**Background**

Firms that mill large timber parts and moulds run their own machining cells and pay for every repair. Their gantry routers cannot reach the sides and undersides of a workpiece in one clamping. They need a floor-standing six-axis industrial robot arm that carries a milling spindle. Plan for 3,000 machines a year.

**Goals**

- Carry 150 kg, centred up to 240 mm ahead of the tool face and 270 mm off its axis, at 2.7 m reach from the vertical axis to the wrist centre.
- Turn the three main axes at 100°/s or more, the three wrist axes at 150°/s or more.
- Work all round the machine, with no blind sector.
- With the spindle and its lines fitted, tilt the tool 90° either way and roll it 150° either way, about the arm and about the tool face.
- Repeat a position within ±0.1 mm.
- Hold still when power fails. Catch an overrun of a main axis at the hand-mode speed of 250 mm/s.
- Exchange the wrist on site as one unit, and any motor without taking a joint apart. Find each axis's zero again at the machine.

**Constraints**

- Two-shift milling in wood dust, with wash-down: IP65.
- At most 1,500 kg complete with spindle and floor fixing.
- Standing area on the concrete floor: at most 1,100 by 1,000 mm, without cable plugs.
- Supply is 400 V three-phase. The controls, power electronics and stop circuit stand in a separate cabinet.
- Tool face to ISO 9409-1, pitch circle 125 mm.
- The spindle is given: air-cooled, 8 kW, 24,000 rpm, HSK-F63, about 30 kg, body 130 mm square with six M8 threads in its flat back. It also needs compressed air and a signal cable.

## Design

**What the payload asks of each axis**

1. The payload weighs 1,472 N. With a 215 mm hand, its centre lies √(455² + 270²) = 529 mm from the wrist centre, so A4 and A5 each need 780 N m to hold it. A6 needs 1,472 × 0.27 = 397 N m. A3 needs about 2,550 N m for the payload alone, which leaves 2,350 of its 4,900 for arm and wrist. With the machine's own weight, A2 comes to an estimated 9,700 N m at full reach. Two-shift duty means that these must fit the continuous ratings, not the peaks.

**Dividing 2.7 m**

2. The shoulder stands 350 mm out, the link is 1,150 mm long and the arm 1,200 mm. The A3 motor and reducer sit at the elbow. A parallelogram driven from the shoulder would take that weight off the link, but it cannot pass its dead centres. That leaves it under 180° of travel, where this elbow has 275°.

3. Base, column and link are ductile iron, with walls of mainly 13 to 18 mm. The arm housing is A356 aluminium with 12 mm walls, because iron would weigh 2.6 times as much at the far end of the link. Welded boxes lose at 3,000 a year: patterns and cores give the curved shapes, bosses and cable rooms in one piece.

**Holding up the shoulder**

4. The main motors give 36 N m continuously. Through 201:1 at 82% that is 5,930 N m, well short of 9,700. A larger motor alone would not help, as the A2 reducer is rated at 7,000 N m.

5. A hydraulic cylinder with two nitrogen accumulators pulls on the link behind A2. Its ring area is π/4 × (63.1² − 40²) = 1,870 mm², so 210 bar gives 39 kN. On a 185 mm lever that is 7,260 N m, which leaves the motor about 2,440. A coil spring with the same pull over the 245 mm stroke would store 17 kJ, and at 2 J/cm³ weigh about 66 kg. The two accumulators weigh 8.4 kg.

**Turning past a full circle**

6. A1 turns ±185°. Its reducer is hollow, and the motor stands 142 mm off the axis. Cables and air hose rise through an acetal liner of 80 mm bore and twist there. A loop outside the column would have to wind through 370°.

7. A dog against a fixed stop allows less than 360°. Here the dog pushes a pivoted lever aside, first onto a buffer and then onto the iron wall of its pocket. A2 and A3 have 50 mm polyurethane buffers on cast lugs.

**Driving a slim wrist**

8. The A4 and A5 motors stand on the arm's rear face. At the wrist centre each 10 kg motor would load A3 with 118 N m; behind the elbow it takes off about 30. The A6 motor sits on the axis inside the arm, where it drives its shaft directly.

9. Two 32 × 2 mm steel tubes run forward from the rear motors. They turn at up to 4,450 rpm and whirl at about 6,250. A solid bar of the same diameter has a radius of gyration of 8.0 mm instead of 10.6, and would whirl at about 4,700, too close.

10. Spur pairs of 17 and 65 teeth drive the A4 reducer and a hollow A5 tube. The A6 shaft runs inside that tube, and mitre gears take both drives into the fork.

| Axis | Continuous / peak torque, N m | Speed, °/s |
|---|---|---|
| A1 | 5,920 / 15,000 | 123 |
| A2 | 5,930 / 16,480 | 115 |
| A3 | 4,900 / 12,250 | 120 |
| A4 | 1,350 / 3,060 | 179 |
| A5 | 1,350 / 3,060 | 172 |
| A6 | 800 / 2,000 | 219 |

The reducer limits A3 and A6, and A1 at peak.

**Standing on concrete**

11. The base bolts with eight M24 to a 25 mm steel bedplate, held by ten M20 anchors on a 445 mm radius. An estimated tilting moment of 49 kN m puts about 27 kN on the hardest-pulled anchor. That anchor and concrete bear this is not shown yet, and must be worked out for the buyer's floor.

**Lines to the robot and the spindle**

12. Motor and resolver cables go up through the column. Those for A3 to A6 go on through the hollow link, and leave by an oval window whose wall thickens to 26 mm. Beyond the column, the spindle's lines run outside, because shafts and a motor fill the arm. They need slack for each wrist axis: a sprung conduit holder with 350 mm of travel for A4, and separate loops for A5 and A6.

**Making**

- Iron castings: sand cast with cores, then milled. Cast walls have draft, and milled faces carry a few millimetres of stock.
- Aluminium castings: cast, heat-treated to T6, bored and milled.
- Bedplate, sheet-steel covers, stop lever, dress rail and wrist bracket: laser cut; the bracket is also bent.
- Main input pinions: 16MnCr5, hobbed and case-hardened. Wrist shafts and spur gears: 42CrMo4.
- Counterbalance: barrel, manifold, cap and rear eye in S355, turned or cut, then welded.
- Gaskets: die-cut closed-cell foam.
- Bought: motors with brake and resolver, reducers, mitre gears, bearings, seals, accumulators, buffers, clamps, spindle.

**Assembly and service**

1. Screw the A1 reducer and stop rim to the column, set them on the base, bolt it to the bedplate, and fit the A1 motor.
2. Fit the A2 reducer and motor, then the link. Its M16 screws go in by the funnel in its foot.
3. Join arm and A3 reducer, screw them to the link's head, then fit the A3 motor.
4. Build the wrist on a bench, slide it into the arm with its shafts, and add the rear motors.
5. Pin in the counterbalance. Fit cables, gauge cartridges, spindle, trailing stop and covers.

To change the wrist, take off the spindle and its lines, open the arm's cover, draw two plugs and take out twelve M8 screws. Before any motor but A1's comes out, secure what it holds against turning either way, since the brake leaves with the motor and the counterbalance can lift an unloaded link; at A2 and A3 also drain the oil.

**Check against the brief**

| Target | Verdict |
|---|---|
| 150 kg | Met for holding torque on A2 and A4 to A6; A3's, with the weight of arm and wrist, to be worked out before release; bearings, castings and acceleration to be tested |
| 2.7 m reach | Met to the rounding: 2,696 mm, as A2 stops 5° above level |
| 100 and 150°/s | Met by gearing: at least 115 and 172°/s |
| No blind sector | Met: 370° |
| Tilt 90°, roll 150° with spindle | Travel met; conduit life to be tested |
| ±0.1 mm | To be tested |
| Holding without power | A brake on each axis's motor; to be tested |
| Overrun at 250 mm/s | Buffers on A1 to A3; to be tested |
| Wrist as one unit | Met: twelve screws and two plugs |
| Motors without opening a joint | Missed for A6, where the wrist comes off first; met for the other five. A rear A6 motor would need a third shaft through the arm, so before arm and wrist are released we ask the buyer: will it do that the wrist comes off whole? |
| Zeroing at the machine | Met: a gauge cartridge and notch on all six axes |
| IP65, two-shift life | To be tested |
| 1,500 kg | Met: about 1,270 kg |
| 1,100 × 1,000 mm | Met: 981 × 864 mm |
| 400 V, tool face, spindle | Met: 400 V motors, 125 mm pitch circle, six M8 screws, air and signal lines |

Weak spots, all still open:

- The stops do not absorb a run at full speed; the controller must brake first. In case it fails, the cabinet, which is not in the model, must have position limits, and speed limits that fall toward the ends of travel, so that A1 to A3 stop ahead of their buffers and keep their range. These limits must be safety-rated, which is not yet met: whether one resolver an axis and the single board that reads all six are enough for that has to be worked out before release.
- With the spindle on, daily work should keep A4 and A6 within about ±180°. Beyond about 110° of tilt the spindle can meet the arm, so the cabinet must bar that range while it is fitted.
- At the ends of A4's full travel the conduit slips in its collar and must be set back by hand; with the spindle on, A4's position limit must lie short of that. Conduits bend hard at the ends of A2 and A3: their radius there has to be compared with the maker's least, and clamps or lengths changed where it is tighter.
- The A1 reducer is rated above usual units of its diameter, so its supplier must prove it.
- All six drives at continuous torque together bring the cable trunk to its estimated thermal limit. Before release, a heating test must show the true limit with the spindle at full load, as its cores share the liner. The cabinet must track the cables' heating and, safely below that limit, pause the job with the arm on its brakes, which may cost time in long, heavy cuts.

The model has no second position sensor on any axis, should the safety rating ask for one, and it still has the A6 motor inside the arm until the buyer answers.

design.py (build123d, millimetres) builds the pieces and their assembly, and ends with product, the parts list, where each made piece names the folder of its shop programs. Its other words: bodies: what moves as one, the first standing still; joins: how the copies of a body hold; joints: a tree, each at 0 in the pose drawn; stops: copies that meet at the end of a range; loops: pins that close a linkage; couples: gears, screws, belts and cables; followers: pushed along until they touch; springs: their two ends; order: each copy with the way it comes from, and how far; show: about six seconds of the product at work; stands: false if it is held, hung or bolted down; mounted: what a wall, door or bench holds; pushed: stays until it is moved on; yearly: how many are made in a year; spec: the ratings, loads, sizes and flows of such a product; drives: what moves each axis; tools: tool points with their payload; harnesses: wires and cables with their ends, holds and runs, cut to length; tolerances: datums, sizes and fits that matter, by piece. Part 1 of 6:

FILE: design.py
"""Six-axis industrial robot, 150 kg at 2.7 m, with a milling spindle and its dress pack."""
import math
from bisect import bisect
from collections import defaultdict, namedtuple
from functools import cache
from itertools import accumulate

from build123d import *


# In each link's own frame x points ahead, y to the robot's left and z up.
# A profile is a list of corners (r, along) or (u, v); a third figure chamfers the corner, or rounds it if negative.

# ---- Axes
SHOULDER_OUT, SHOULDER_UP, LINK_LENGTH, ARM_DROP, ARM_LENGTH, HAND_LENGTH = 350, 675, 1150, 41, 1200, 215
POSE = {"A1": -57, "A2": -128, "A3": 129, "A4": 72, "A5": 0, "A6": -76}
RANGE = {"A1": (-185, 185), "A2": (-140, -5), "A3": (-120, 155), "A4": (-350, 350), "A5": (-125, 125), "A6": (-350, 350)}
SPEED = {"A1": 123, "A2": 115, "A3": 120, "A4": 179, "A5": 172, "A6": 219}
PAYLOAD = 150

# ---- Fits, threads (ISO 261), keys (DIN 6885) and gears
PLAY, GRIP, STOCK, LEAD = 0.02, 0.015, 4, 0.5  # a side: slip fit, press fit, machining stock of large castings, lead-in chamfer
SPIGOT_PLAY, SHRINK_GRIP, HUB_GRIP, DOWEL_GRIP = 0.08, 0.008, 0.007, 0.007  # a side: large spigots, hubs put warm on a motor and on a wrist shaft, m6 dowels
SEAT_GRIP, LIGHT_GRIP, JOURNAL_GRIP, CLOSE_PLAY = 0.005, 0.002, 0.005, 0.005  # a side: M6 bearing seats in steel and iron, K6 in aluminium, k5 journals, seats on or in which a ring floats
# The wrist's ball bearings have clearance C3 (0.011 to 0.025 on the smallest), of which these fits take 0.008 to 0.011.
PITCH = {3: 0.5, 4: 0.7, 5: 0.8, 6: 1, 8: 1.25, 10: 1.5, 12: 1.75, 16: 2, 20: 2.5, 24: 3}
CLEAR = {3: 3.4, 4: 4.5, 5: 5.5, 6: 6.6, 8: 9, 10: 11, 12: 13.5, 16: 17.5, 20: 22, 24: 26}
COUNTERBORE = {6: 11, 8: 15, 10: 18, 12: 20, 16: 26}
HEX_KEY = {3: 2.5, 4: 3, 5: 4, 6: 5, 8: 6, 10: 8, 12: 10, 16: 14}
Key = namedtuple("Key", "width height length sunk rise")
KEYS = {15: Key(5, 5, 12, 3, 2.3), 25: Key(8, 7, 16, 4, 3.3), 32: Key(10, 8, 30, 5, 3.3), 40: Key(8, 4, 14, 2, 2.3)}  # by shaft; a low key on the hollow one
PRESSURE_ANGLE, BACKLASH = 20, 0.12
SPLINE_MODULE, SPLINE_TEETH, SPLINE_PLAY, SPLINE_R, SPLINE_BORE_R, SPLINE_NECK_R, RUN_OUT = 0.6, 23, 0.04, 7.5, 6.45, 6, 10  # involute spline of the wrist's motors and shafts
TUBE_MODULE, WHEEL_SPLINE, MITRE_SPLINE, TUBE_SPLINE_PLAY, TUBE_RUN_OUT = 0.5, 53, 48, 0.01, 7  # the A5 tube's splines, on whose ground tips the hubs are centred and shrunk
# Cap screws are class 12.9 and studs 8.8, with thread locker. In and on aluminium, which comes from the foundry in T6, they get the torque of class 8.8: M8 23, M10 46, M12 79 N m.
# All gears run in oil; the joint faces of their rooms get liquid gasket. Lip seals on and in the A5 tube part the wrist's root from all that lies ahead of it.
# Root, neck (with the head, by two oil ways), swing housing and gear case each have a filler and a drain plug.
# Tooth flanks are left as hobbed and hardened, without honing

# ---- Servomotors, with IEC 60072 flanges FF215 and FF130; sizes of the 100 and 63 frames
Motor = namedtuple("Motor", "side corner body cap cap_r length spigot bolt_r screw flange shaft reach")
MAIN_MOTOR = Motor(side=186, corner=124, body=185, cap=130, cap_r=16, length=263, spigot=180, bolt_r=107.5, screw=12, flange=16, shaft=32, reach=58)
WRIST_MOTOR = Motor(side=124, corner=80, body=165, cap=96, cap_r=28, length=237, spigot=110, bolt_r=65, screw=8, flange=11, shaft=15, reach=30)
MOTOR_SPIGOT, MOTOR_SEAT = 4, 5
MAIN_TORQUE, WRIST_TORQUE, EFFICIENCY = (36, 100), (11, 25), 0.82  # N m at standstill and at peak; the drivers weaken the field for top speed, up to 4,450 rpm
SOCKET_R, SOCKET_RISE, SOCKET_REACH, SOCKETS, A1_PLUG_RISE = 13, 24, 36, (17, 49), 22

# ---- Two-stage cycloidal reducers of A1 to A3; z = 0 is the mounting face, the output lies toward +z
Reducer = namedtuple("Reducer", "flange_r bolt_r screw body_r race_r hub_r pin_r pin_d throw crank_r crank_d post_r post_d module sun planet shift out_r out_screw bore k rated ports")
A1_REDUCER = Reducer(186, 173, 12, 161, 145, 118, 130, 12, 2.4, 87, 40, 90, 36, 2, 54, 33, 0, 98, 16, 42, 1, 6000, (100,))
A2_REDUCER = Reducer(186, 173, 12, 161, 145, 118, 130, 12, 2.4, 72, 52, 90, 40, 2, 12, 60, 0.3, 82, 16, 0, 1, 7000, ())
A3_REDUCER = Reducer(160, 146, 10, 130, 116, 95, 104, 10, 1.9, 54, 40, 70, 30, 1.5, 12, 60, 0.3, 78, 12, 0, 0.85, 4900, (90, 270))
RING_PINS, CASE_SCREWS, CARRIER_SCREWS, START_STOP = 40, 24, 18, 2.5  # the last: peak over rated torque
SPIGOT, FLANGE, CASE_END, OUTPUT = 10, 30, 126, 134  # these and the next stations are multiplied by k
RACES, DISCS, PLANETS, LIP = ((-4, 18), (88, 110)), ((22, 44), (45, 67)), (69, 85), (114, 125)
CABLE_TUBE_R, CABLE_TUBE_TOP, CENTRE_WHEEL, CENTRE_WHEEL_Z = 45, -60, 126, (-30, -12)
LINER_R, LINER_GRIP, LINER_COLLAR = 40, 0.04, (47, 8)  # a slippery tube keeps the cables off the steel and iron of A1
Pinion = namedtuple("Pinion", "module teeth shift hub_end start end neck")  # from the motor's flange
A1_PINION, A2_PINION, A3_PINION = Pinion(2, 16, 0.2, 63, 81, 100, 27), Pinion(2, 12, 0.3, 92, 116, 134, 20), Pinion(1.5, 12, 0.3, 255, 278, 293, 15)
HUB_R, HUB_START, HUB_RELIEF, HUB_RELIEF_R = 22.5, 6, (45, 50), 20  # the keyway runs out in an inside groove, so that the hub stays oil-tight
SEAL_R, SEAL_W, SEAL_SEAT, PINION_ROOM = 31, 8, 15, 26  # DIN 3760 45 x 62 x 8
TUBE_SEAL_R, TUBE_SEAL_W = 55, 12  # DIN 3760 90 x 110 x 12

# ---- One-stage cycloidal reducers of the wrist, with a crossed-roller output bearing
Compact = namedtuple("Compact", "case_r case_l bolt_r bolts seat spigot_r hub_r length out_r out_screw shaft stub shoulder bore ratio rated")
A4_REDUCER = Compact(120, 75, 108, 16, 37, 75, 94, 104, 80, 10, 40, 43, 24, 15, 39, 1600)
A5_REDUCER = Compact(115, 56, 104, 12, 37, 75, 85, 66, 66, 10, 25, 25, 6, 0, 39, 1600)
A6_REDUCER = Compact(102, 32, 92, 12, 22, 75, 80, 45, 50, 8, 15, 33, 18, 0, 119, 800)
COMPACT_SPIGOT, COMPACT_SEAT, OUT_SCREWS, PILOT = 4, 5, 12, 4
A4_SCREW_ANGLES = [90 * k + a for k in range(4) for a in (-20, 0, 20)]  # in four groups, where a straight driver passes the wrist's head

# ---- Bedplate and base
BED_T, BED_R, BED_FLAT, ANCHOR_R, ANCHORS = 25, 480, 432, 445, (12, 38, 64, 116, 142)
FOOT_R, FOOT_FLAT, FOOT_Z, FOOT_TOP, FOOT_SEAT = 405, 348, 26, 50, 47
FOOT_BOLTS = [(144 * i, 308 * j) for i in (1, -1) for j in (1, -1)] + [(299 * i, 212 * j) for i in (1, -1) for j in (1, -1)]
FOOT_PINS = [(222, 260), (-222, -260)]  # a round pin and a flat-sided one
SWORD_R, SWORD_LAND, SWORD_HALF, SWORD_HEAD, SWORD_SHANK = 9.97, 3, 6.5, 27, (12, 18)  # the flat-sided pin's lands stand across the line of the pins, and leave 0.25 each way along it
# The robot is craned with A1 at 45, A2 at -140 and A3 at 150 degrees, on three legs from a hook 3.2 m up. Their M16 swivel eyes (1.5 t each) come out once it is anchored.
BASE_EYE, LINK_EYES, EYE_SCREW, EYE_DEPTH, EYE_SEAT_R = (0, 308), [(-252, 470), (-258, 780)], 16, 28, 24  # the link's are on its inner flank: y and z
BASE_TOP, DECK_Z, DECK_EDGE_Z, BASE_WALL, POCKET_X = 284, 212, 222, 13, 180
BASE_CONE = [(0, 45), (364, 45), (232, 280), (0, 280)]
BASE_DRUM = [(0, 40), (246, 40), (238, BASE_TOP, -6), (0, BASE_TOP)]
BOX_REAR, BOX_FRONT, BOX_HALF, BOX_TOP, BOX_FLOOR, BOX_ROOM = -470, -248, 163, 335, 48, 145
SHEET, PANEL_FOOT, EARTH_NUT, EARTH_RING = 3, 30, 6.8, 1
BASE_EARTH, EARTH_LUG, LINK_EARTH, EARTH_WASHER = (-425, -120, 66), 14, (98, -36), 0.8  # bare, machined seats for the earth wires: on a lug in the box, and in the link's foot
LID_SCREWS = [(x, y) for x in (-455, -390, -325) for y in (-154, 154)]
HATCH, HATCH_COVER, HATCH_PITCH, HATCH_AT, BOX_DRAFT = (110, 146), (150, 186), (130, 166), (-386, 168), 1.2
GASKET_T, GASKET_GAP = 6, 4  # closed-cell foam, free and squeezed
BULKHEAD, ENTRY_AT, ENTRY, ENTRY_PITCH, ENTRY_WINDOW, ENTRY_T = (-238, -224), (0, 103), (204, 102), (182, 80), (160, 60), 20  # the box's front wall and its sealed cable entry
PANEL_SCREWS = [(y, z) for z in (60, 185, 300) for y in (-154, 154)] + [(y, z) for z in (39, 324) for y in (-60, 60)]
MOTOR_SOCKET, AIR_PORT, EARTH_BOLT = (20, 100), (-100, 255), (115, 80)  # y, z on the panel
ROUND_SOCKETS = DATA_SOCKET, TOOL_SOCKET, SPINDLE_SOCKET = (-30, 258), (-95, 205), (-95, 150)
MOTOR_CUTOUT, MOTOR_SOCKET_HOLES, ROUND_CUTOUT, ROUND_SOCKET_HOLES = (112, 36), (130, 32), 22, (25, 25)  # Han 24 B and M23 flanges
BOARD, BOARD_AT, BOARD_HOLES, BOARD_T, BOARD_RISE = (130, 150), (72, 206), (120, 140), 1.6, 10
ENTRY_BORES = {"robot base": (35, 20), "tool base": (-65, 11)}  # across the entry frame, radius

# ---- Column and stop rim
COLUMN_Z, RIM_R, RIM_Z, RIM_BORE, RIM_BOLT_R, RIM_LUGS, NOTCH = 378, 240, 301, 204, 223, 18, (20, 36)
COLUMN_ROWS = [(-505, 562, 700, -34, 150, 3.5, 0), (-400, 505, 704, -85, 156, 4, 0), (-300, 450, 704, -135, 150, 4.5, 0), (-200, 408, 704, -152, 144, 5, 0), (-100, 392, 712, -155, 138, 5, 0),
               (0, 388, 735, -148, 104, 5, 0), (100, 388, 805, -125, 44, 5, 0), (200, 396, 858, -104, 19, 5, 0), (300, 428, 872, -92, 18, 5, 0), (470, 530, 810, -80, 14, 5, 0)]
COLUMN_DISC = [(0, COLUMN_Z - STOCK), (RIM_R, COLUMN_Z - STOCK), (RIM_R, 414, -20), (190, 432, -60), (0, 452)]
COLUMN_WALL, COLUMN_TAIL = 18, [(-468, 572, 690, -22, 146, 3.5, 0), (-440, 562, 700, -22, 150, 3.5, 0)]
CHEEK_R, CHEEK_IN, CHEEK_OUT, A2_FACE, MOTOR_WELL_R = 208, -24, 108, -44, 160
WELL_FLOOR, A2_MOTOR_Y = -7, 4  # the motor stands on a pad, so that its screw holes end 5 short of the oil room
A1_MOTOR_X, A1_MOTOR_Z, BAY_FLOOR, GEAR_ROOM_R, GEAR_ROOM_Z, CABLE_HOLE_R = -142, 490, 436, 138, 412, 48
BAY = [(-345, -76, -30), (-260, -113, -60), (-40, -113, -30), (20, -62, -60), (110, -6, -20), (110, 85, -20), (0, 116, -60), (-260, 116, -60), (-345, 76, -30)]
BAY_LIP, BAY_LIP_Z = (-150, -5, -150, -60), 668  # cut down where it would run out thin
PIVOT, HORN_R, HORN_FACE = (-440, 630), 60, -191
FIXTURE_HOLE = (-200, 600)  # through both walls, for a screw that holds the casting on the machine
FLANK_BOSS, FLANK_BOSS_R, FLANK_BOSS_Y = (-350, 508), 36, -140
A2_PLUG_R, A2_PLUG_Y = 130, -9
COLUMN_CLAMPS = {"robot side": ((-215, 156, 505), (0, 1, 0), (1, 0, 0.5)),
                 "robot rear": ((-430, 0, 508), (0, 0, -1), (0, 1, 0)), "tool rear": ((-410, 0, 712), (0, 0, 1), (0.3, 1, 0))}  # seat, outward, along

# ---- Link arm
# Its section is a trapezoid with crowned flanks, whose flat front and rear facets lean outward: z, outer and inner y, half width, lean, (crown, outer edge's radius), inner edge's radius
LINK_ROWS = [(-120, -222, -120, 120, 24, (16, 20), 24), (-60, -278, -120, 178, 30, (26, 20), 34), (0, -324, -122, 199, 32, (28, 14), 40), (110, -372, -140, 199, 32, (20, 9), 40), (260, -396, -208, 176, 30, (11, 8), 24),
             (420, -404, -254, 150, 28, (8, 8), 14), (600, -405, -268, 133, 26, (7, 8), 12), (760, -398, -268, 129, 25, (7, 8), 12), (920, -376, -251, 135, 24, (7, 8), 12), (1060, -345, -227, 155, 22, (7, 8), 12),
             (1125, -338, -221, 163, 22, (7, 8), 12), (LINK_LENGTH, -338, -221, 164, 22, (7, 8), 12)]
LINK_WALL, LINK_ROOM_END = 13, [(1020, -320, -230, 146, 22, (7, 8), 12), (1100, -304, -233, 122, 12, (7, 8), 12)]  # the room narrows under the head's cover
DRUM_R, DRUM_IN, DRUM_OUT, DRUM_RIM, DRUM_EDGE, FOOT_BORE_R, FOOT_SEAT_R = 205, -36, -202, -236, 56, 64, 113
SCOOP = [(DRUM_OUT - 2, 116), (-226, 118), (-236, 124), (-244, 131), (-360, 133)]  # the funnel in the foot: y and radius
SCOOP_LIP = [(-150, -170), (-135, -20, -40), (-30, 24, -160), (135, -16, -40), (150, -170)]  # x and z of the low arch that the outer flank ends in
HEAD_BOSS_R, HEAD_FLOOR, HEAD_ROOM_R, HEAD_COVER_R, HEAD_COVER_Y, HEAD_COVER_BOLT_R = 144, -240, 102, 122, -326, 113
CRANK_PIN, EAR_R, EAR_SLOT, EAR_FACE = (-195, 30), 66, (-252, -208), -288
EAR_SEAT, EAR_SHANK_R = -206, 22  # the pin's shank clamps the rod's bearing on a spacer, and that on a bored seat
HEAD_NOSE_R, HEAD_NOSE_AT, HEAD_NOSE_Y, HEAD_LOBE, HEAD_LOBE_Y = 26, 161, (-262, -230), (52, 145, 106), -340  # the lobe under the cover: half width, and from and to below A3
WINDOW_Z, WINDOW_Y, WINDOW = 770, -330, (190, 68)  # the oval in the rear facet by which the cables leave
WINDOW_WALL, WINDOW_TAPER = 26, 260  # the rear wall thickens inward round it, and runs out over this length each way
LINK_CLAMPS = {"tool foot": ((0, -390, 185), (0, -1, -0.14), (0, -0.14, 1)), "tool head": ((0, -399, 830), (0, -3, -1), (1, -1, 3)),
               "robot head": ((-143, -294, 1015), (-1, 0, -0.1), (-0.1, -0.4, 1))}
FOOT_CLAMP = ((40, DRUM_OUT - 2, 128), (0, -1, 0), (0.35, 0, 1))  # inside the foot
LINK_PADS = [(x, -401, z) for x in (-62, 62) for z in (520, 640)]

# ---- End stops; A4 and A6 are limited by the controller. It brakes every axis before its stop; the stops bear the drives' peak torque, and their buffers catch an overrun at 250 mm/s.
BUFFER_R, BUFFER_L, STOP_GAP, STOP_DRAFT, A2_STOP_R, A2_STOP_Y, A3_STOP_R, A3_STOP_Y = 25, 30, 3, 2, 234, -85, 212, -128
SMALL_BUFFER_R, SMALL_BUFFER_L, A5_STOP, A5_STOP_AT = 15, 20, 125.5, (115, 47)  # A5: where on the neck its buffers land
STOP_T, DOG_REACH, DOG_SEAT, DOG_PINS, STOP_FLOOR = 25, 318, 40, (-20, 20), 296  # the dog's seat and dowels in degrees
DOG = [(176, 121, -4), (204, 128, -6), (226, 84, -60), (238, 42, -30), (246, 24, -6), (DOG_REACH, 14, -14)]  # its left half
TRAIL_X, TRAIL_SWING, TRAIL_HALF, TRAIL_HUB_R, TRAIL_L, TRAIL_BUFFER = -395, 35, 13, 21, 140, 76  # the dog pushes this lever aside, so that A1 can pass 180 degrees
TRAIL_HARD = 40  # here the buffer is squeezed by a third and the lever lies on the pocket's iron wall, right behind the dog
STOP_POCKET_WALL = [(-436, 42, -12), (-392, 48), (-372, 104, -8), (-330, 112, -8), (-330, 160), (-240, 160)]  # its left half
A2_BUFFERS, A3_BUFFERS = ((228, -1), (242, 1)), ((9, -1), (26, 1))  # angle of each seat, and the way its buffer faces
A2_LUG = [(190, -52), (260, -58, -8), (260, -112, -8), (190, -150)]  # one lug under the drum carries both A2 buffers: radius and y
A2_HORN, A2_HORN_ANGLE = [(150, 40), (200, 40), (256, 0), (252, -108, -22), (211, -106, -8), (208, -20), (150, -20)], 11  # the two horns of the column's cheek that they meet
A3_LUG = [(150, 0), (150, -97), (183, -97, -8), (186, -154, -6), (236, -154, -14), (276, -82), (280, 0)]  # one low lug on the arm carries both A3 buffers
A3_WEB = (176, 204, -112)  # they meet the ends of a web on the link: from and to below A3, and its top

# ---- Zeroing: a gauge cartridge on one link of each joint, whose pin a probe pushes into a vee notch of the other
GAUGE_REACH, A1_GAUGE_R, A1_GAUGE_Z, A2_GAUGE_Y, A3_GAUGE_Y, A4_GAUGE_Z, A5_GAUGE_R, A6_GAUGE_Z, VEE = 19, 238.9, 266, -58, -194, 87, 100, 47, 3  # A4, A6: along their reducers
A2_ZERO = -120  # pin and notch meet with A2 here, A3 at 90 and the other axes at 0 degrees
GUARD_EAR, GUARD_EAR_R = (133, 262), 38  # the ear on the column's cheek: angle and radius from A2

# ---- Arm
ARM_REAR, ARM_FRONT, ARM_WALL, BARREL_R, ARM_BORE_R = -194, 766, 12, 120, 100
ARM_ROWS = [(ARM_REAR - STOCK, -206, 158, -92, 94, 6, 0), (-60, -204, 164, -96, 94, 6, 0), (100, -188, 154, -98, 94, 5, 0), (250, -166, 112, -102, 100, 3.5, 0), (400, -155, 84, -108, 108, 2.6, 0), (560, -156, 75, -114, 114, 2.1, 0), (735, -156, 74, -115, 115, 2, 0)]
A3_FACE, A3_WALL, A3_MOTOR_Y, REAR_WALL, SHAFT_OFFSET = -100, -74, 120, 24, 82
TOP_PADS, TOP_PAD_Z, PAD_HOLE_Y = (-168, 210), 172, 24
POST_AT, POST_SEAT, POST_FLANGE_R, POST_BOLT_R = (444, -18), -118, 32, 23  # the seat of the post that carries the elbow's clamps
SHAFT_WAY_R, SHAFT_WAY = 23, (230, 730)  # a cored trough round each drive shaft
LEAD_HOLE, LEAD_HOLE_R, LEAD_FACE, HAND_HOLE_R, ARM_COVER_R, ARM_COVER_BOLT_R = (270, -ARM_DROP), 20, 109, 52, 70, 61  # a hand reaches the A6 motor's plugs under this cover
ARM_CLAMPS = {"tool belly": ((690, 0, -165), (0, 0, -1), (0, 1, 0)), "robot belly": ((270, 0, -170), (0, 0, -1), (-0.5, 1, 0)), "robot arm": ((-150, 105, -155), (0, 1, 0), (1, 0, 0))}

# ---- Wrist drive, along the arm from A3
ROOT_FRONT, ROOT_FACE, ROOT_FLOOR, ROOT_WALL, A6_MOTOR_X, WHEEL_ROOM_R, PINION_ROOM_R = 851, 831, 783, 756, 700, 70, 23  # the bearing plate lies between face and front
BEARING_PLATE_R, ROOT_RIM = 115.5, ROOT_FRONT - 0.2  # the root's rim runs on over the plate
SPUR_MODULE, WRIST_PINION, WRIST_WHEEL, WHEEL_W, A4_WHEEL_X, A5_WHEEL_X = 2, 17, 65, 18, 809, 787
SLEEVE_R, SLEEVE_L, SLEEVE_PIN, SLEEVES, PIN_D = 16, 70, 54, (ARM_REAR + 7, 756), 6
DRIVE_TUBE, DRIVE_SOCKET_R, PINION_TAIL = (14, 16), 14.2, 722  # 32 x 2 tube, straightened to 0.1 and balanced with its sleeves to G 6.3: it whirls at 6,250 rpm and runs at 4,450
TUBE_R, TUBE_BORE_R, TUBE, A6_SHAFT, A6_NECK = 14, 9, (771, ARM_LENGTH - 43), (731, ARM_LENGTH - 17), 749
SEALS = {"Pinion seal": (10, 15, 7), "A6 shaft seal": (7.5, 13, 7), "A5 tube seal": (14, 20, 7), "Quill seal": (27.5, 34, 8)}  # DIN 3760: radii of shaft and bore, width
BORE_SEAL = (7.5, 10.5, 3)  # between the A6 shaft and the tube
ROOT_SEAL_X, ROOT_PLUG_X, ROOT_PINS = 763, 812, [(-92, 0), (92, 0)]
BEARINGS = {"6002": (15, 32, 9, 21.2), "6004": (20, 42, 12, 27), "6005": (25, 47, 12, 32), "6202": (15, 35, 11, 21.4), "61910": (50, 72, 12, 57), "5007": (35, 62, 36, 45), "5009": (45, 75, 40, 57)}  # ISO 15: bore, outside, width, inner ring

# ---- Wrist, from its centre
NECK_BACK = ROOT_FRONT + A4_REDUCER.length - ARM_LENGTH
NECK_SEAT, HEAD_R, HEAD_ROOM, HEAD_SIDE, A5_FACE, NECK_BEARING = -222, 68, 60, -64, 60, -80
HEAD_ROOM_FLOOR, PRELOAD_GAP, QUILL_BEARING = -44, 1, -55
NECK_PLUG, OIL_WAY, SWING_PLUG = (-190, 57), (-43, 22, 31), (106, -26, 40)  # x and z; x, y and z
A5_SPIGOT_PLAY, CHEEK_PLAY = 0.015, 0.2  # the 61910 and the A5 reducer have their seats bored in one set-up; the fork centres itself in that bearing, and the cheek's screws are tightened last
NECK = [(0, NECK_BACK - 7), (100, NECK_BACK - 7), (100, -238, -4), (90, -220, -4), (57, -217, -5), (50, -165, -100), (46, -95, -100), (46, -40), (0, -40)]
Bevel = namedtuple("Bevel", "module teeth face front back hub_r bore seat", defaults=(0,))  # mitre gears, from the apex; seat: floor of a bearing seat in the front
LARGE_BEVEL, HOLLOW_BEVEL, SMALL_BEVEL = Bevel(2.5, 32, 11, 35, 54, 20, 25), Bevel(2.5, 32, 11, 34, 64, 19, 25, 42), Bevel(2, 20, 8, 17, 32, 15, 15)
CROSS_X, A6_FACE, SWING_SIDE, CHEEK_Y, CHEEK_ROOM_R, CHEEK_RIM = 102, 152, -66, 120, 117, 52
CHEEK = [(CHEEK_RIM - 2, 126, 156, 92, 16), (94, 124.5, 154.5, 85, 18), (112, 122, 152, 79, 22), (130, 116.5, 147, 70, 28), (144, 104, 133, 58, 32), (153, 82, 104, 42, 30), (157, 52, 64, 24, 20)]  # a dome over the A5 reducer: y, radius, front, half width and corner there
BELL = [(0, 70), (13, 71), (28, 80, -8), (38, 100, -30), (42, 119, -8), (92, 137, -6), (102, 146, -2), (103, A6_FACE + 3), (0, A6_FACE + 3)]
BRIDGE_X, BRIDGE_Y, BRIDGE_HALF, BRIDGE_SCREWS, BRIDGE_PINS = 135, 108, 82, (-55, -33, -11, 11, 33, 55), (-71, 71)  # six M12 hold 2,850 N m by friction
BRIDGE_BACK, BRIDGE_SEAT, CHEEK_SEAT = 119, 124, 138
QUILL_R, QUILL_END, CASE_BACK, CASE_FLOOR, CASE_FACE, CROSS_BEARINGS = 25, -33, -104, -112, -132, (-42, -111)
CASE_BOLTS, CASE_SEAT = [(CROSS_X + x, z) for x in (-8, 17) for z in (-32, 32)], -96
CROSS_TEETH, IDLER_TEETH, CROSS_GEAR_W, CROSS_END, IDLER_SEAT, CASE_PLUG_Y = 20, 31, 15, -129, -116, -120  # 1:1 over an idler, 9 m/s at 4,340 rpm
OVAL = ((0, 86), (CROSS_X, 62))  # centre and radius of the gear case's two lobes
OVAL_WALL, COVER_DOME, COVER_ROOM = (20, 16), [(-2, 0), (6, 1.5), (13, 8), (18, 20), (21, 42)], 10  # the cover's height above its joint, and how far it draws in there
CASE_SHOULDER = [(-110, 84, 68, 63), (-94, 78, 72, 58), (-78, 66, 77, 52), (-64, 47, 82, 46)]  # the case rounds off toward the head: y, rear radius, front centre and radius
COVER_SCREWS = [(x, s * z) for x, z in ((-65, 40), (4, 76), (72, 58), (143, 32)) for s in (1, -1)]
TOOL_BOLT_R, TOOL_BORE_R, TOOL_R, TOOL_PIN = 62.5, 40, 80, 10  # ISO 9409-1-125-11-M10: centring bore 80 H7, outside 160 h8
FLANGE_R = 98

# ---- Counterbalance, along its axis from the rear pivot
# Filled with oil to 150 bar on 125 bar of nitrogen, which leaves 0.32 l in reserve. After its 245 mm stroke it has 210 bar (242 if quick), pulls 39 kN,
# and takes 7,300 of the 9,700 N m off A2. A burst disc opens at 300 bar.
BALANCE_Y, BORE_R, BARREL_OUT_R, ROD_R = -230, 31.55, 37.5, 20  # 75 x 6 tube, honed
REAR_EYE_R, REAR_EYE_W, CAP, BARREL, MANIFOLD, GLAND_L, PISTON_L = 70, 76, (62, 74), (74, 366), (318, 390), 30, 32
ROD_L, ROD_EYE_R, ROD_EYE_W, ROD_EYE_SHANK = 412, 44, 36, 70
VESSEL_OFFSET, VESSEL_R, VESSEL_L, PORT_Z, GLAND_R, GLAND_BOLT_R = 104, 65, 170, 373, 57, 48
MANIFOLD_HALF, MANIFOLD_W, VESSEL_SEAT = 130, 42, 346  # the manifold is a round collar with two slim arms
BELLOWS_R, BELLOWS_WALL, BELLOWS_FOLDS, BELLOWS_PITCH, BELLOWS_CUFF = (23, 34), 1.2, 16, 4.4, 9
CUFF_BORES = (60.7, 39.1)  # 2 % under the gland's nose and the rod, which they grip
GUARD, GUARD_T, GUARD_SCREWS = [(44, 0), (14, 46, -3), (210, 46, -30), (312, 4, -3)], 2, [(48, 32), (48, -32)]  # a pointed plate keeps the conduit from chafing the barrel: its upper half
PIN_R, EAR_PIN_R, HORN_PIN_L, EAR_PIN_L, PIN_HEAD = 22.5, 17.5, 135, 110, 8
GLAND_T, GLAND_RING, STUD_RING, RING_CORD, RING_GROOVE = 20, 75, 26, 2.5, (3.3, 1.9)  # O-rings on faces, squeezed 24%
GALLERY_R, GLAND_SPIGOT, ROD_PILOT, SEAL_LEAD = 34, 10, (18, 4), (1.5, 5)  # the ports open into a gallery wider than the piston's seal; both seals go on over a 17 degree lead
GUIDE_T, GUIDE_GAP, PISTON_GUIDES, PISTON_GROOVE, PISTON_GROOVE_R = 1.5, 0.25, ((3, 8.6), (23.4, 29)), (11.5, 20.5), 25.5  # guide rings keep metal off metal
ROD_NOSE, ROD_FLATS, SPANNER_HOLES = 18, 32, (18, 8, 10)  # both studs get 350 N m, 100 kN: by the rod's flats, the eye's shank, and four holes in the piston (circle's radius, diameter, depth)
ROD_GROOVE, ROD_GUIDE, WIPER_L, ROD_SEAL_R = (-6, 3), (8, 18), 5, 25

# ---- Dress pack and spindle
CONDUIT, WRIST_CONDUIT, CLAMP_FOOT_R = 48, 56, 17
Clamp = namedtuple("Clamp", "bore wall width rise foot")
CLAMP_SIZES = {"Conduit clamp": Clamp(32, 12, 36, 55, CLAMP_FOOT_R), "Wrist conduit clamp": Clamp(37.5, 12, 36, 62, CLAMP_FOOT_R), "Large cable clamp": Clamp(24, 12, 36, 55, CLAMP_FOOT_R),
               "Small cable clamp": Clamp(16, 6, 28, 25, 14), "Lead clamp": Clamp(10.5, 6, 24, 20, 11)}
POST_R, POST_FLAT, POST_FLANGE_T, POST_L = 15, 12, 8, 210
POST_CLAMPS = {"robot elbow": (150, 148, 25), "tool elbow": (70, 187, 48)}  # angle up from ahead, how far out, and how far the clamp is turned on its stud
RAIL, RAIL_HALF, RAIL_T, WING_HALF = (-190, 460), 75, 8, 30
RAIL_CLAMP = ((-60, 270, TOP_PAD_Z + RAIL_T), (0, 0, 1), (-0.6, 0.8, 0))  # on a wing of the rail, where the conduit's slack lies in a loop
HOLDER, HOLDER_R, HOLDER_Z, SADDLES, SADDLE_Y = (-110, 440), 60, 260, (-90, 310, 420), 66
HOLDER_MOUTH, HOLDER_BORE_R, HOLDER_STROKE, COLLAR_L, RETURN_SPRING = 40, 55, 350, 30, (48, 53)  # the spring pushes the conduit's collar back, and so draws in the slack
# Each wrist axis has its own slack: the conduit winds round A4 and ends on a bracket of the neck, and the spindle's leads go on in one loop over A5 and another round A6
BRACKET_T, BRACKET_HALF, BRACKET_BEND, BRACKET_ROOT_R, BRACKET_BOLT_R, BRACKET_PITCH = 8, 23, 12, 66, 78, 22
BRACKET_TILT, BRACKET_KNEE = 10, 20  # its end is bent outward, ahead of this x
WRIST_CLAMP = ((76, 185, -76), Vector(0, 1, 0).rotate(Axis.Z, BRACKET_TILT), Vector(1, 0, -0.18).rotate(Axis.Z, BRACKET_TILT))
SWING_CLAMP, SWING_LUG_HALF = ((167, 121, -44), (1, 0, 0), (0, -0.9, -0.42)), 15
ADAPTER_L, ADAPTER_R, PLATE_T, PLATE, PLATE_HALF, PLATE_SHOULDER, PLATE_FAR = 45, 124, 18, (-140, 238), 65, 88, 126
SPINDLE_SIDE, SPINDLE_BODY, FAN_R, FAN_TOP, NOSE_R, NOSE_END, CHUCK_END, CUTTER_END, CUTTER_R = 130, (-140, 240), 84, 320, 52, -255, -360, -480, 6
SPINDLE_X = ADAPTER_L + PLATE_T + SPINDLE_SIDE / 2
HAND_CLAMPS = {"tool hand": ((ADAPTER_L + PLATE_T / 2, PLATE_FAR, 0), (0, 1, 0), (1, 0, -0.3)), "tool plate": ((ADAPTER_L + PLATE_T / 2, PLATE_SHOULDER, 212), (0, 1, 0), (0.55, 0, 1))}
TERMINAL_X, TERMINAL_RISE = 86, 14
TERMINALS = {"spindle power": ("M23 6", -6, 11.5), "spindle signals": ("M12 8", 21, 6), "spindle air": ("fitting", 41, 6)}  # plug, y, radius
SPINDLE_SCREWS = [(y, z) for y in (-45, 45) for z in (-128, 135, 205)]


# ---- Lofted bodies
def section(x, y0, y1, z0, z1, n, mid, slope):
    """The outline across X at x: y0 to y1 wide at height mid, z0 to z1 high. n: 2 an ellipse, 3 full, 6 nearly square; (above, below) if they differ. Both halves lean in from mid by slope, the draft."""
    y, half, edges = (y0 + y1) / 2, (y1 - y0) / 2, []
    for high, power in zip((z1 - mid, z0 - mid), n if isinstance(n, tuple) else (n, n)):
        lean = min(slope * abs(high), 0.6 * half)
        turns = [k * math.pi / 400 for k in range(401)]
        rise = [abs(math.sin(t)) ** (2 / power) if 0 < k < 400 else 0 for k, t in enumerate(turns)]
        fine = [Vector(x, y + (half - lean * r) * math.copysign(abs(math.cos(t)) ** (2 / power), math.cos(t)), mid + high * r) for t, r in zip(turns, rise)]
        run = [0, *accumulate((b - a).length for a, b in zip(fine, fine[1:]))]
        spots = [(bisect(run, s := run[-1] * k / 12) - 1, s) for k in range(1, 12)]
        points = [fine[0], *(fine[i] + (fine[i + 1] - fine[i]) * ((s - run[i]) / (run[i + 1] - run[i])) for i, s in spots), fine[-1]]
        ways = [Vector(0, -lean, way * high).normalized() * (run[-1] / 12) for way in (1, -1)]
        edges.append(Edge.make_spline(points, ways, parameters=list(range(13)), scale=False))
    return Wire(edges)


def rounded(s, depth, how):
    """Rows that close the end s over depth: a "dome", or a barrel about "y" or "z" (which narrows at its tip, for draft)."""
    x, y0, y1, z0, z1, n, mid = s
    y, out = (y0 + y1) / 2, []
    for f in (0.12, 0.2, 0.3, 0.4, 0.5, 0.6, 0.7, 0.8, 0.87, 0.93, 0.97, 0.99, 1):
        fy, fz = {"dome": (f, f), "y": (1, f), "z": (f, 1 - (1 - f) ** 4 * 1.3)}[how]
        out.append((x + depth * (1 - math.sqrt(1 - f * f)), y + (y0 - y) * fy, y + (y1 - y) * fy, mid + (z0 - mid) * fz, mid + (z1 - mid) * fz, n, mid))
    return out


def even(rows):
    """Rows at even steps, on curves that pass through the given ones and never overshoot them: a loft through uneven sections bulges."""
    flat = [(*r[:5], *(r[5] if isinstance(r[5], tuple) else (r[5], r[5])), r[6]) for r in rows]
    steps = [math.hypot(b[0] - a[0], max(abs(v - u) for u, v in zip(a[1:5], b[1:5]))) for a, b in zip(flat, flat[1:])]
    rates = [[(v - u) / h for u, v in zip(a, b)] for a, b, h in zip(flat, flat[1:], steps)]
    slopes = [rates[0], *([2 * p * q / (p + q) if p * q > 0 else 0 for p, q in zip(a, b)] for a, b in zip(rates, rates[1:])), rates[-1]]
    out, count = [], min(max(round(sum(steps) / 15), 20), 40)
    for i in range(count):
        s, k = i * sum(steps) / (count - 1), 0
        while k < len(steps) - 1 and s > steps[k]:
            s, k = s - steps[k], k + 1
        t, h = s / steps[k], steps[k]
        r = [(1 + 2 * t) * (1 - t) ** 2 * a + t * (1 - t) ** 2 * h * p + t * t * (3 - 2 * t) * b + t * t * (t - 1) * h * q for a, b, p, q in zip(flat[k], flat[k + 1], slopes[k], slopes[k + 1])]
        out.append((*r[:5], (r[5], r[6]), r[7]))
    return out


def body(rows, at, start=None, end=None, draft=1.5):
    """A smooth solid along the X of at, through rows (x, y0, y1, z0, z1, n, mid). start, end: (depth, "dome", "y" or "z") rounds that end; None cuts it square."""
    for way, how in ((1, start), (-1, end)):
        first, *rest = rows[::way]
        rows = ((rounded(first, way * how[0], how[1]) if how else [first]) + rest)[::way]
    rows = even(rows)
    near = [(rows[max(k - 1, 0)], rows[min(k + 1, len(rows) - 1)]) for k in range(len(rows))]
    steep = [min(math.hypot(1, max(abs(b[1] - a[1]), abs(b[2] - a[2])) / (b[0] - a[0])), 4) for a, b in near]
    return Solid.make_loft([at * section(*r, math.tan(math.radians(draft)) * s) for r, s in zip(rows, steep)])


def room_in(rows, wall):
    """The cored room inside a body that lies on the XZ plane."""
    sections = []
    for x, z0, z1, near, far, n, _ in rows:
        a, b = (z1 - z0) / 2 - wall, (far - near) / 2 - wall
        sections.append(sketch(oblong(wall - far, -near - wall, z0 + wall, z1 - wall, round(min(2.3 / n * math.sqrt(a * b), a - 1, b - 1))), Plane.YZ.offset(x)))
    loft(sections, ruled=True)


# ---- Features
ADD, CUT = Mode.ADD, Mode.SUBTRACT
X, Y, Z = Vector(1, 0, 0), Vector(0, 1, 0), Vector(0, 0, 1)
Drilling = namedtuple("Drilling", "at along d depth thread tapped seat ream pitch", defaults=(0, 0, None, False, 0))


def on_x(y=0, z=0):
    return Plane((0, y, z), Z, X)


def on_y(x=0, z=0):
    return Plane((x, 0, z), X, Y)


def on_z(x=0, y=0):
    return Plane((x, y, 0), X, Z)


def side(y):
    """The plane with x ahead and z up, at y; it faces -y."""
    return Plane.XZ.offset(-y)


def polar(r, angle):
    return r * math.cos(math.radians(angle)), r * math.sin(math.radians(angle))


def circle_of(at, r, count, z, first=0.5):
    return [at.from_local_coords((*polar(r, (k + first) * 360 / count), z)) for k in range(count)]


def corners_of(size):
    return [(i * size[0] / 2, j * size[1] / 2) for i in (1, -1) for j in (1, -1)]


def corners(profile):
    """Each corner of a closed profile as one point, the two ends of its chamfer, or three points of its arc."""
    points, out = [Vector(*p[:2]) for p in profile], []
    for k, p in enumerate(points):
        size = profile[k][2] if len(profile[k]) > 2 else 0
        a, b = (points[k - 1] - p).normalized(), (points[(k + 1) % len(points)] - p).normalized()
        if size >= 0:
            out.append([p + a * size, p + b * size] if size else [p])
        else:
            half = math.radians(a.get_angle(b)) / 2
            out.append([p - a * size / math.tan(half), p - (a + b).normalized() * size * (1 / math.sin(half) - 1), p - b * size / math.tan(half)])
    return out


def sketch(profile, at=Plane.XY):
    turns = corners(profile)
    with BuildSketch(at) as face:
        with BuildLine():
            for before, corner in zip(turns[-1:] + turns, turns):
                Line(before[-1], corner[0])
                if len(corner) > 1:
                    (Line if len(corner) == 2 else ThreePointArc)(*corner)
        make_face()
    return face.sketch


def oblong(u0, u1, v0, v1, r=0):
    return [(u0, v0, -r), (u1, v0, -r), (u1, v1, -r), (u0, v1, -r)]


def centred(size, r):
    return oblong(-size[0] / 2, size[0] / 2, -size[1] / 2, size[1] / 2, r)


def mirrored(half):
    return [*half, *((u, -v, *size) for u, v, *size in half[::-1])]


def turn(profile, at=Plane.XY, mode=ADD):
    revolve(sketch(profile, Plane(at.origin, at.x_dir, -at.y_dir)), Axis(at.origin, at.z_dir), mode=mode)


def disc(r, start, end, at=Plane.XY, mode=ADD, bore=0):
    turn(oblong(bore, r, start, end), at, mode)


def prism(profile, at, start, end, mode=ADD):
    extrude(sketch(profile, at.offset(start)), end - start, dir=at.z_dir, mode=mode)


def block(u0, u1, v0, v1, r, at, start, end, mode=ADD, draft=1.5):
    """A block with rounded corners that has its size at end and grows by the draft toward start."""
    grow = abs(end - start) * math.tan(math.radians(draft))
    loft([sketch(oblong(u0 - g, u1 + g, v0 - g, v1 + g, r + g), at.offset(h)) for g, h in ((grow, start), (0, end))], ruled=True, mode=mode)


def boss(r, start, end, at, mode=ADD, edge=3):
    """A drafted, slightly crowned round boss that has its size at end."""
    way = math.copysign(1, end - start)
    turn([(0, start), (r + 0.03 * abs(end - start), start), (r, end, -edge), (0, end + way * 0.025 * r)], at, mode)


def tapped(at, along, size, length, seat=None, pitch=0):
    lead = pitch or PITCH[size]
    return Drilling(Vector(at), Vector(along), round(size - lead + 0.001 * (size == 8), 1), length + 3 * lead, size, length, seat, False, pitch)


def tapped_through(at, along, size, length, pitch=0):
    return tapped(at, along, size, length + 2 * (pitch or PITCH[size]), pitch=pitch)


def clearance(at, along, size, length, seat=None):
    return Drilling(Vector(at), Vector(along), CLEAR[size], length + 1, seat=seat)


def reamed(at, along, d, depth):
    return Drilling(Vector(at), Vector(along), d, depth, ream=True)


def drill_size(h):
    return round(h.d) - (0.2 if h.d < 13 else 0.5) if h.ream else h.d


def drill(holes):
    """Cuts holes with their drill points, threads at the major diameter, and seats (diameter, height above the mouth)."""
    cutters = []
    for h in holes:
        r, tip = h.d / 2, drill_size(h) / 2
        wall = [(h.thread / 2, 0), (h.thread / 2, h.tapped), (r, h.tapped)] if h.thread else [(r, 0)]
        mouth = [(0, -h.seat[1]), (h.seat[0] / 2, -h.seat[1]), (h.seat[0] / 2, 0)] if h.seat else [(0, 0)]
        cutters.append(Plane(h.at, z_dir=h.along).location * turned((*mouth, *wall, (r, h.depth), *[(tip, h.depth)] * h.ream, (0, h.depth + 0.6 * tip))))
    add(cutters, mode=CUT)


@cache
def turned(profile):
    with BuildPart() as part:
        turn(profile)
    return part.part


def flank(module, teeth, shift=0, backlash=BACKLASH):
    """Radius and half angle of an involute tooth, from its root to its tip."""
    pitch, alpha = module * teeth / 2, math.radians(PRESSURE_ANGLE)
    base, root, tip = pitch * math.cos(alpha), pitch + module * (shift - 1.25), pitch + module * (shift + 1)
    involute = lambda r: math.tan(a := math.acos(min(base / r, 1))) - a
    half = (module * (math.pi / 2 + 2 * shift * math.tan(alpha)) - backlash) / (2 * pitch) + involute(pitch)
    radii = [root, *(max(base, root) + (tip - max(base, root)) * f for f in (0, 0.4, 1))]
    return [(r, math.degrees(half - involute(r))) for r in radii]


def gear(module, teeth, shift, z, backlash=BACKLASH):
    """The outline of a spur gear at height z, with a tooth on +x."""
    steps = flank(module, teeth, shift, backlash)
    with BuildSketch(Plane.XY.offset(z)) as face:
        edges = []
        for k in range(teeth):
            rise, fall = ([polar(r, k * 360 / teeth + way * a) for r, a in steps] for way in (-1, 1))
            edges += [Edge.make_three_point_arc(*rise[1:]), Edge.make_three_point_arc(*fall[1:]), Edge.make_line(rise[3], fall[3]), Edge.make_line(fall[0], polar(steps[0][0], (k + 1) * 360 / teeth - steps[0][1]))]
            if steps[1][0] > steps[0][0]:
                edges += [Edge.make_line(*rise[:2]), Edge.make_line(*fall[:2])]
        make_face(edges)
    return face.sketch


def hub_keyway(shaft, start, end):
    key = KEYS[shaft]
    prism(oblong(0, shaft / 2 + key.rise, -key.width / 2, key.width / 2), Plane.XY, start, end, CUT)


def shaft_keyway(shaft, z, mode=CUT):
    """A closed keyway on the +x side of a shaft along z, or with ADD the key that a bought shaft comes with."""
    key = KEYS[shaft]
    with BuildSketch(Plane((shaft / 2 - key.sunk, 0, z), Z, X)) as slot:
        SlotOverall(key.length, key.width)
    extrude(slot.sketch, key.height, mode=mode)


def bearing_seat(size, grip=SEAT_GRIP):
    return BEARINGS[size][1] / 2 - grip


def light_seat(size):
    """The seat in aluminium of a bearing that locates its shaft."""
    return bearing_seat(size, LIGHT_GRIP)


def floating_seat(size):
    return bearing_seat(size, -CLOSE_PLAY)


def spline_outline():
    """The corners of a hub's spline."""
    steps = flank(SPLINE_MODULE, SPLINE_TEETH, 0, -SPLINE_PLAY)
    steps = [(SPLINE_BORE_R, steps[0][1]), steps[2], (SPLINE_R + 0.1, steps[3][1])]
    return [polar(r, k * 360 / SPLINE_TEETH + way * a) for k in range(SPLINE_TEETH) for way in (-1, 1) for r, a in steps[::-way]]


def tube_spline_r(teeth):
    return TUBE_MODULE * (teeth + 2) / 2


def tube_hub_r(teeth):
    return TUBE_MODULE * (teeth - 1.6) / 2


def tube_hub_outline(teeth):
    """The corners of the spline in a hub on the A5 tube."""
    root, _, middle, tip = flank(TUBE_MODULE, teeth, 0, -TUBE_SPLINE_PLAY)
    steps = [(tube_hub_r(teeth), root[1]), middle, (tip[0] - HUB_GRIP, tip[1])]
    return [polar(r, k * 360 / teeth + way * a) for k in range(teeth) for way in (-1, 1) for r, a in steps[::-way]]


def motor_holes(motor, at, z, way, length):
    return [tapped(p, at.z_dir * way, motor.screw, length) for p in circle_of(at, motor.bolt_r, 4, z)]


def seat(r, face, depth, at):
    """A bored seat with its lead-in; depth has the sign of the way in."""
    way = math.copysign(1, depth)
    turn([(0, face - way), (r + LEAD, face - way), (r + LEAD, face), (r, face + way * LEAD), (r, face + depth), (0, face + depth)], at, CUT)


def cast_seat(r, face, depth, at):
    """The same seat as it is cast: stock on its wall and the rim of its floor, and relieved in the middle."""
    turn([(0, face - STOCK - 1), (r - 2, face - STOCK - 1), (r - 3, face + depth - 2), (r - 16, face + depth - 2), (r - 19, face + depth + 1), (0, face + depth + 1)], at, CUT)


def clamp_bosses(clamps):
    for at, out, _ in clamps:
        boss(CLAMP_FOOT_R + 5, -30, -0.6, Plane(at, z_dir=out))


def clamp_holes(clamps):
    return [tapped(at, -Vector(out).normalized(), 10, 14) for at, out, _ in clamps]


def vee(at, along):
    """The notch that a gauge cartridge's pin drops into."""
    return Drilling(Vector(at), Vector(along), 2 * VEE, 0.5)


def plug_hole(at, along, wall):
    return tapped_through(at, along, 16, wall, 1.5)._replace(seat=(22, 3))


def buffer_seat(r, y, angle, way, draft=0):
    """A plane on a circle about the y axis that faces along the circle."""
    u, v = polar(1, angle)
    return Plane((r * u, y, r * v), (u, 0, v), (-v * way, -math.tan(math.radians(draft)), u * way))

def stop_face(seat, angle):
    """The face that the buffer on this seat meets, once it has turned by angle about the y axis."""
    tip = Plane(Rot(0, angle, 0) * seat.offset(BUFFER_L + STOP_GAP).location)
    return Plane(tip.origin, tip.x_dir, -tip.z_dir)


def lug(profile, faces):
    """The part of a ring about the y axis that lies behind these faces; it draws to both sides of y = 0."""
    with BuildPart() as part:
        turn(profile, Plane((0, 0, 0), -faces[0].x_dir, Y))
        for face in faces:
            split(bisect_by=face, keep=Keep.BOTTOM)
            if max(p[1] for p in profile) > 0:
                split(bisect_by=Plane((face.origin.X, -face.origin.Y, face.origin.Z), z_dir=(face.z_dir.X, -face.z_dir.Y, face.z_dir.Z)), keep=Keep.BOTTOM)
    return part.part


A2_SEATS = [buffer_seat(A2_STOP_R, A2_STOP_Y, *b, -STOP_DRAFT) for b in A2_BUFFERS]
A3_SEATS = [buffer_seat(A3_STOP_R, A3_STOP_Y, *b, STOP_DRAFT) for b in A3_BUFFERS]


# ---- Base
CARRIER_Z = COLUMN_Z - OUTPUT
ANCHOR_POINTS = [polar(ANCHOR_R, s * a) for a in ANCHORS for s in (1, -1)]
BED_HOLES = [*(tapped_through((*p, BED_T), -Z, 24, BED_T) for p in FOOT_BOLTS), *(reamed((*p, BED_T), -Z, d, BED_T + 1) for p, d in zip(FOOT_PINS, (20, SWORD_SHANK[0])))]
HATCH_FACE = Plane((HATCH_AT[0], BOX_HALF + (BOX_TOP + 3 - HATCH_AT[1]) * math.tan(math.radians(BOX_DRAFT)), HATCH_AT[1]), -X, (0, *polar(1, BOX_DRAFT)))
HATCH_SCREWS = corners_of(HATCH_PITCH) + [(way * HATCH_PITCH[0] / 2, 0) for way in (1, -1)]
ENTRY_FACE = Plane((BULKHEAD[0], *ENTRY_AT), Y, -X)
A1_GAUGE = tapped_through((0, A1_GAUGE_R, A1_GAUGE_Z), -Y, 12, 15)


def on_lever(along, aside, swing):
    return tuple(Vector(TRAIL_X, 0) + Vector(along, aside).rotate(Axis.Z, swing))[:2]


BUFFER_BAY = [on_lever(TRAIL_BUFFER + way * (SMALL_BUFFER_R + 4), TRAIL_HALF + depth, swing) for way, depth, swing in
              ((-1, 0, TRAIL_HARD), (-1, SMALL_BUFFER_L, TRAIL_SWING), (1, SMALL_BUFFER_L, TRAIL_SWING), (1, 0, TRAIL_HARD))]
STOP_POCKET = [(TRAIL_X - 27, 27, -12), on_lever(27, TRAIL_HALF, TRAIL_HARD), *((*p, -3) for p in BUFFER_BAY), on_lever(TRAIL_L + 20, TRAIL_HALF, TRAIL_HARD)]
A1_SEATS = [Plane((*on_lever(TRAIL_BUFFER, way * (TRAIL_HALF + SMALL_BUFFER_L + (RIM_Z + STOP_T / 2 - STOP_FLOOR) * math.tan(math.radians(2))), way * TRAIL_SWING), RIM_Z + STOP_T / 2),
                  z_dir=(*polar(1, way * (TRAIL_SWING - 90)), math.tan(math.radians(2)))) for way in (1, -1)]
BASE_EYE_HOLE = tapped_through((*BASE_EYE, FOOT_SEAT), -Z, EYE_SCREW, EYE_DEPTH + 3)._replace(seat=(2 * EYE_SEAT_R, 5))
BASE_HOLES = [*(clearance((*p, FOOT_SEAT), -Z, 24, FOOT_SEAT, (48, 5)) for p in FOOT_BOLTS),
              *(reamed((*p, 0), Z, 20.02, 28) for p in FOOT_PINS),
              *(clearance(p, Z, 16, CARRIER_Z - DECK_Z, (28, 3)) for p in circle_of(Plane.XY, A1_REDUCER.out_r, CARRIER_SCREWS, DECK_Z + 2)),
              *(tapped((*p, BOX_TOP), -Z, 6, 12) for p in LID_SCREWS),
              *(tapped((BOX_REAR, *p), X, 6, 12) for p in PANEL_SCREWS),
              *(tapped_through(ENTRY_FACE.from_local_coords(p), X, 6, BULKHEAD[1] - BULKHEAD[0]) for p in corners_of(ENTRY_PITCH)),
              *(tapped(HATCH_FACE.from_local_coords(p), -HATCH_FACE.z_dir, 6, 11) for p in HATCH_SCREWS),
              *(tapped(s.origin, -s.z_dir, 8, 12) for s in A1_SEATS), reamed((TRAIL_X, 0, RIM_Z), -Z, 20, 29),
              BASE_EYE_HOLE, tapped(BASE_EARTH, X, 8, 17, (22, 3)), A1_GAUGE]


def round_at(at, centre, r):
    with BuildSketch(at) as face:
        with Locations(centre):
            Circle(r)
    return face.sketch


def clipped_circle(r, flat, z):
    with BuildSketch(Plane.XY.offset(z)) as face:
        Circle(r)
        Rectangle(3 * r, 2 * flat, mode=Mode.INTERSECT)
    return face.sketch


def bedplate_flat():
    with BuildSketch() as flat:
        add(clipped_circle(BED_R, BED_FLAT, 0))
        with Locations(ANCHOR_POINTS):
            Circle(CLEAR[20] / 2, mode=CUT)
    return flat.sketch


def make_bedplate():
    with BuildPart() as plate:
        extrude(bedplate_flat(), BED_T)
        drill(BED_HOLES)
    return plate.part


@cache
def base_form():
    with BuildPart() as form:
        turn(BASE_CONE)
        for y0, y1 in ((100, 420), (-420, -100)):
            block(-POCKET_X, POCKET_X, y0, y1, 10, Plane.XY, 300, 40, CUT, 2)
        for p in FOOT_BOLTS[4:]:
            turn([(0, 40), (32, 40), (37, 160), (0, 160)], on_z(*p), CUT)
        turn(BASE_DRUM)
        loft([clipped_circle(FOOT_R, FOOT_FLAT, FOOT_Z), clipped_circle(FOOT_R - 1, FOOT_FLAT - 1, FOOT_TOP - 4), clipped_circle(FOOT_R - 5, FOOT_FLAT - 5, FOOT_TOP)], ruled=True)
        for a, b in zip(FOOT_BOLTS[:4], FOOT_BOLTS[4:]):
            run = Vector(b) - Vector(a)
            block(-36, run.length + 36, -36, 36, 30, Plane(a, run, Z), FOOT_Z + 1, -3, draft=3)
        boss(EYE_SEAT_R, FOOT_Z + 1, FOOT_SEAT - EYE_DEPTH - 2, on_z(*BASE_EYE))
        block(BOX_REAR - 2, BOX_FRONT, -BOX_HALF, BOX_HALF, 6, Plane.XY, FOOT_Z, BOX_TOP + 3, draft=BOX_DRAFT)
        turn([(0, STOP_FLOOR), (DOG_REACH + 6, STOP_FLOOR), (DOG_REACH + 8, BOX_TOP + 10), (0, BOX_TOP + 10)], mode=CUT)
        extrude(sketch(mirrored(STOP_POCKET)[::-1], Plane.XY.offset(STOP_FLOOR)), 50, taper=-2, mode=CUT)
        boss(TRAIL_HUB_R - 2, STOP_FLOOR - 2, RIM_Z + 3, on_z(TRAIL_X))
        turn([(0, CARRIER_Z + 5), (223, CARRIER_Z + 5, -8), (226, 300), (0, 300)], mode=CUT)
    return form.part


@cache
def base_hollow():
    with BuildPart() as hollow:
        turn([(0, FOOT_Z), (348, FOOT_Z), (348, 45), (250, DECK_EDGE_Z - 4), (200, DECK_EDGE_Z - 4), (150, DECK_Z - 4), (0, DECK_Z - 4)])
        prism(oblong(-POCKET_X - BASE_WALL - 4, POCKET_X + BASE_WALL + 4, -400, 400), Plane.XY, 0, 300, CUT)
        for p in FOOT_BOLTS[4:]:
            turn([(0, 0), (52, 0), (52, 110), (20, 190), (0, 190)], on_z(*p), CUT)
        prism(oblong(-400, 0, -400, 400), Plane.XY, 0, BOX_FLOOR, CUT)
        for y0, y1 in ((170, 400), (-400, -170)):
            prism(oblong(0, 400, y0, y1), Plane.XY, 0, BOX_FLOOR, CUT)
        turn([(0, FOOT_Z), (233, FOOT_Z), (227, DECK_EDGE_Z, -12), (128, DECK_Z), (CABLE_HOLE_R, DECK_Z, -12), (CABLE_HOLE_R, CARRIER_Z + 5), (0, CARRIER_Z + 5)])
        for p in corners_of((2 * POCKET_X + 20, 230)):  # blunt ends for the pockets' walls
            prism(centred((30, 40), 0), on_z(*p), BOX_FLOOR, DECK_EDGE_Z - 4)
        prism(mirrored([(-400, 212), (-270, 212), (-250, BOX_HALF), (BULKHEAD[1], BOX_HALF)]), Plane.XY, 0, BOX_TOP, CUT)
        prism(oblong(-BOX_ROOM, BOX_ROOM, BOX_FLOOR, BOX_TOP - 22, 10), Plane.YZ, BOX_REAR - 12, BOX_FRONT - 26)
        prism(oblong(-BOX_ROOM, BOX_ROOM, BOX_FLOOR, DECK_EDGE_Z - 12, 10), Plane.YZ, BOX_FRONT - 30, BULKHEAD[0])
        prism(centred(ENTRY_WINDOW, 20), ENTRY_FACE, BULKHEAD[0] - BULKHEAD[1] - 2, 2)
        prism(mirrored(STOP_POCKET_WALL), Plane.XY, STOP_FLOOR - 15, BOX_TOP, CUT)
        boss(TRAIL_HUB_R + 3, STOP_FLOOR, RIM_Z - 42, on_z(TRAIL_X), CUT, 8)
        prism(centred(HATCH, 20), HATCH_FACE, -30, 2)
        x, y, z = BASE_EARTH
        prism(oblong(-BOX_HALF, y + EARTH_LUG, FOOT_Z, z + EARTH_LUG, 8), Plane.YZ, x - 2, x + 26, CUT)
    return hollow.part
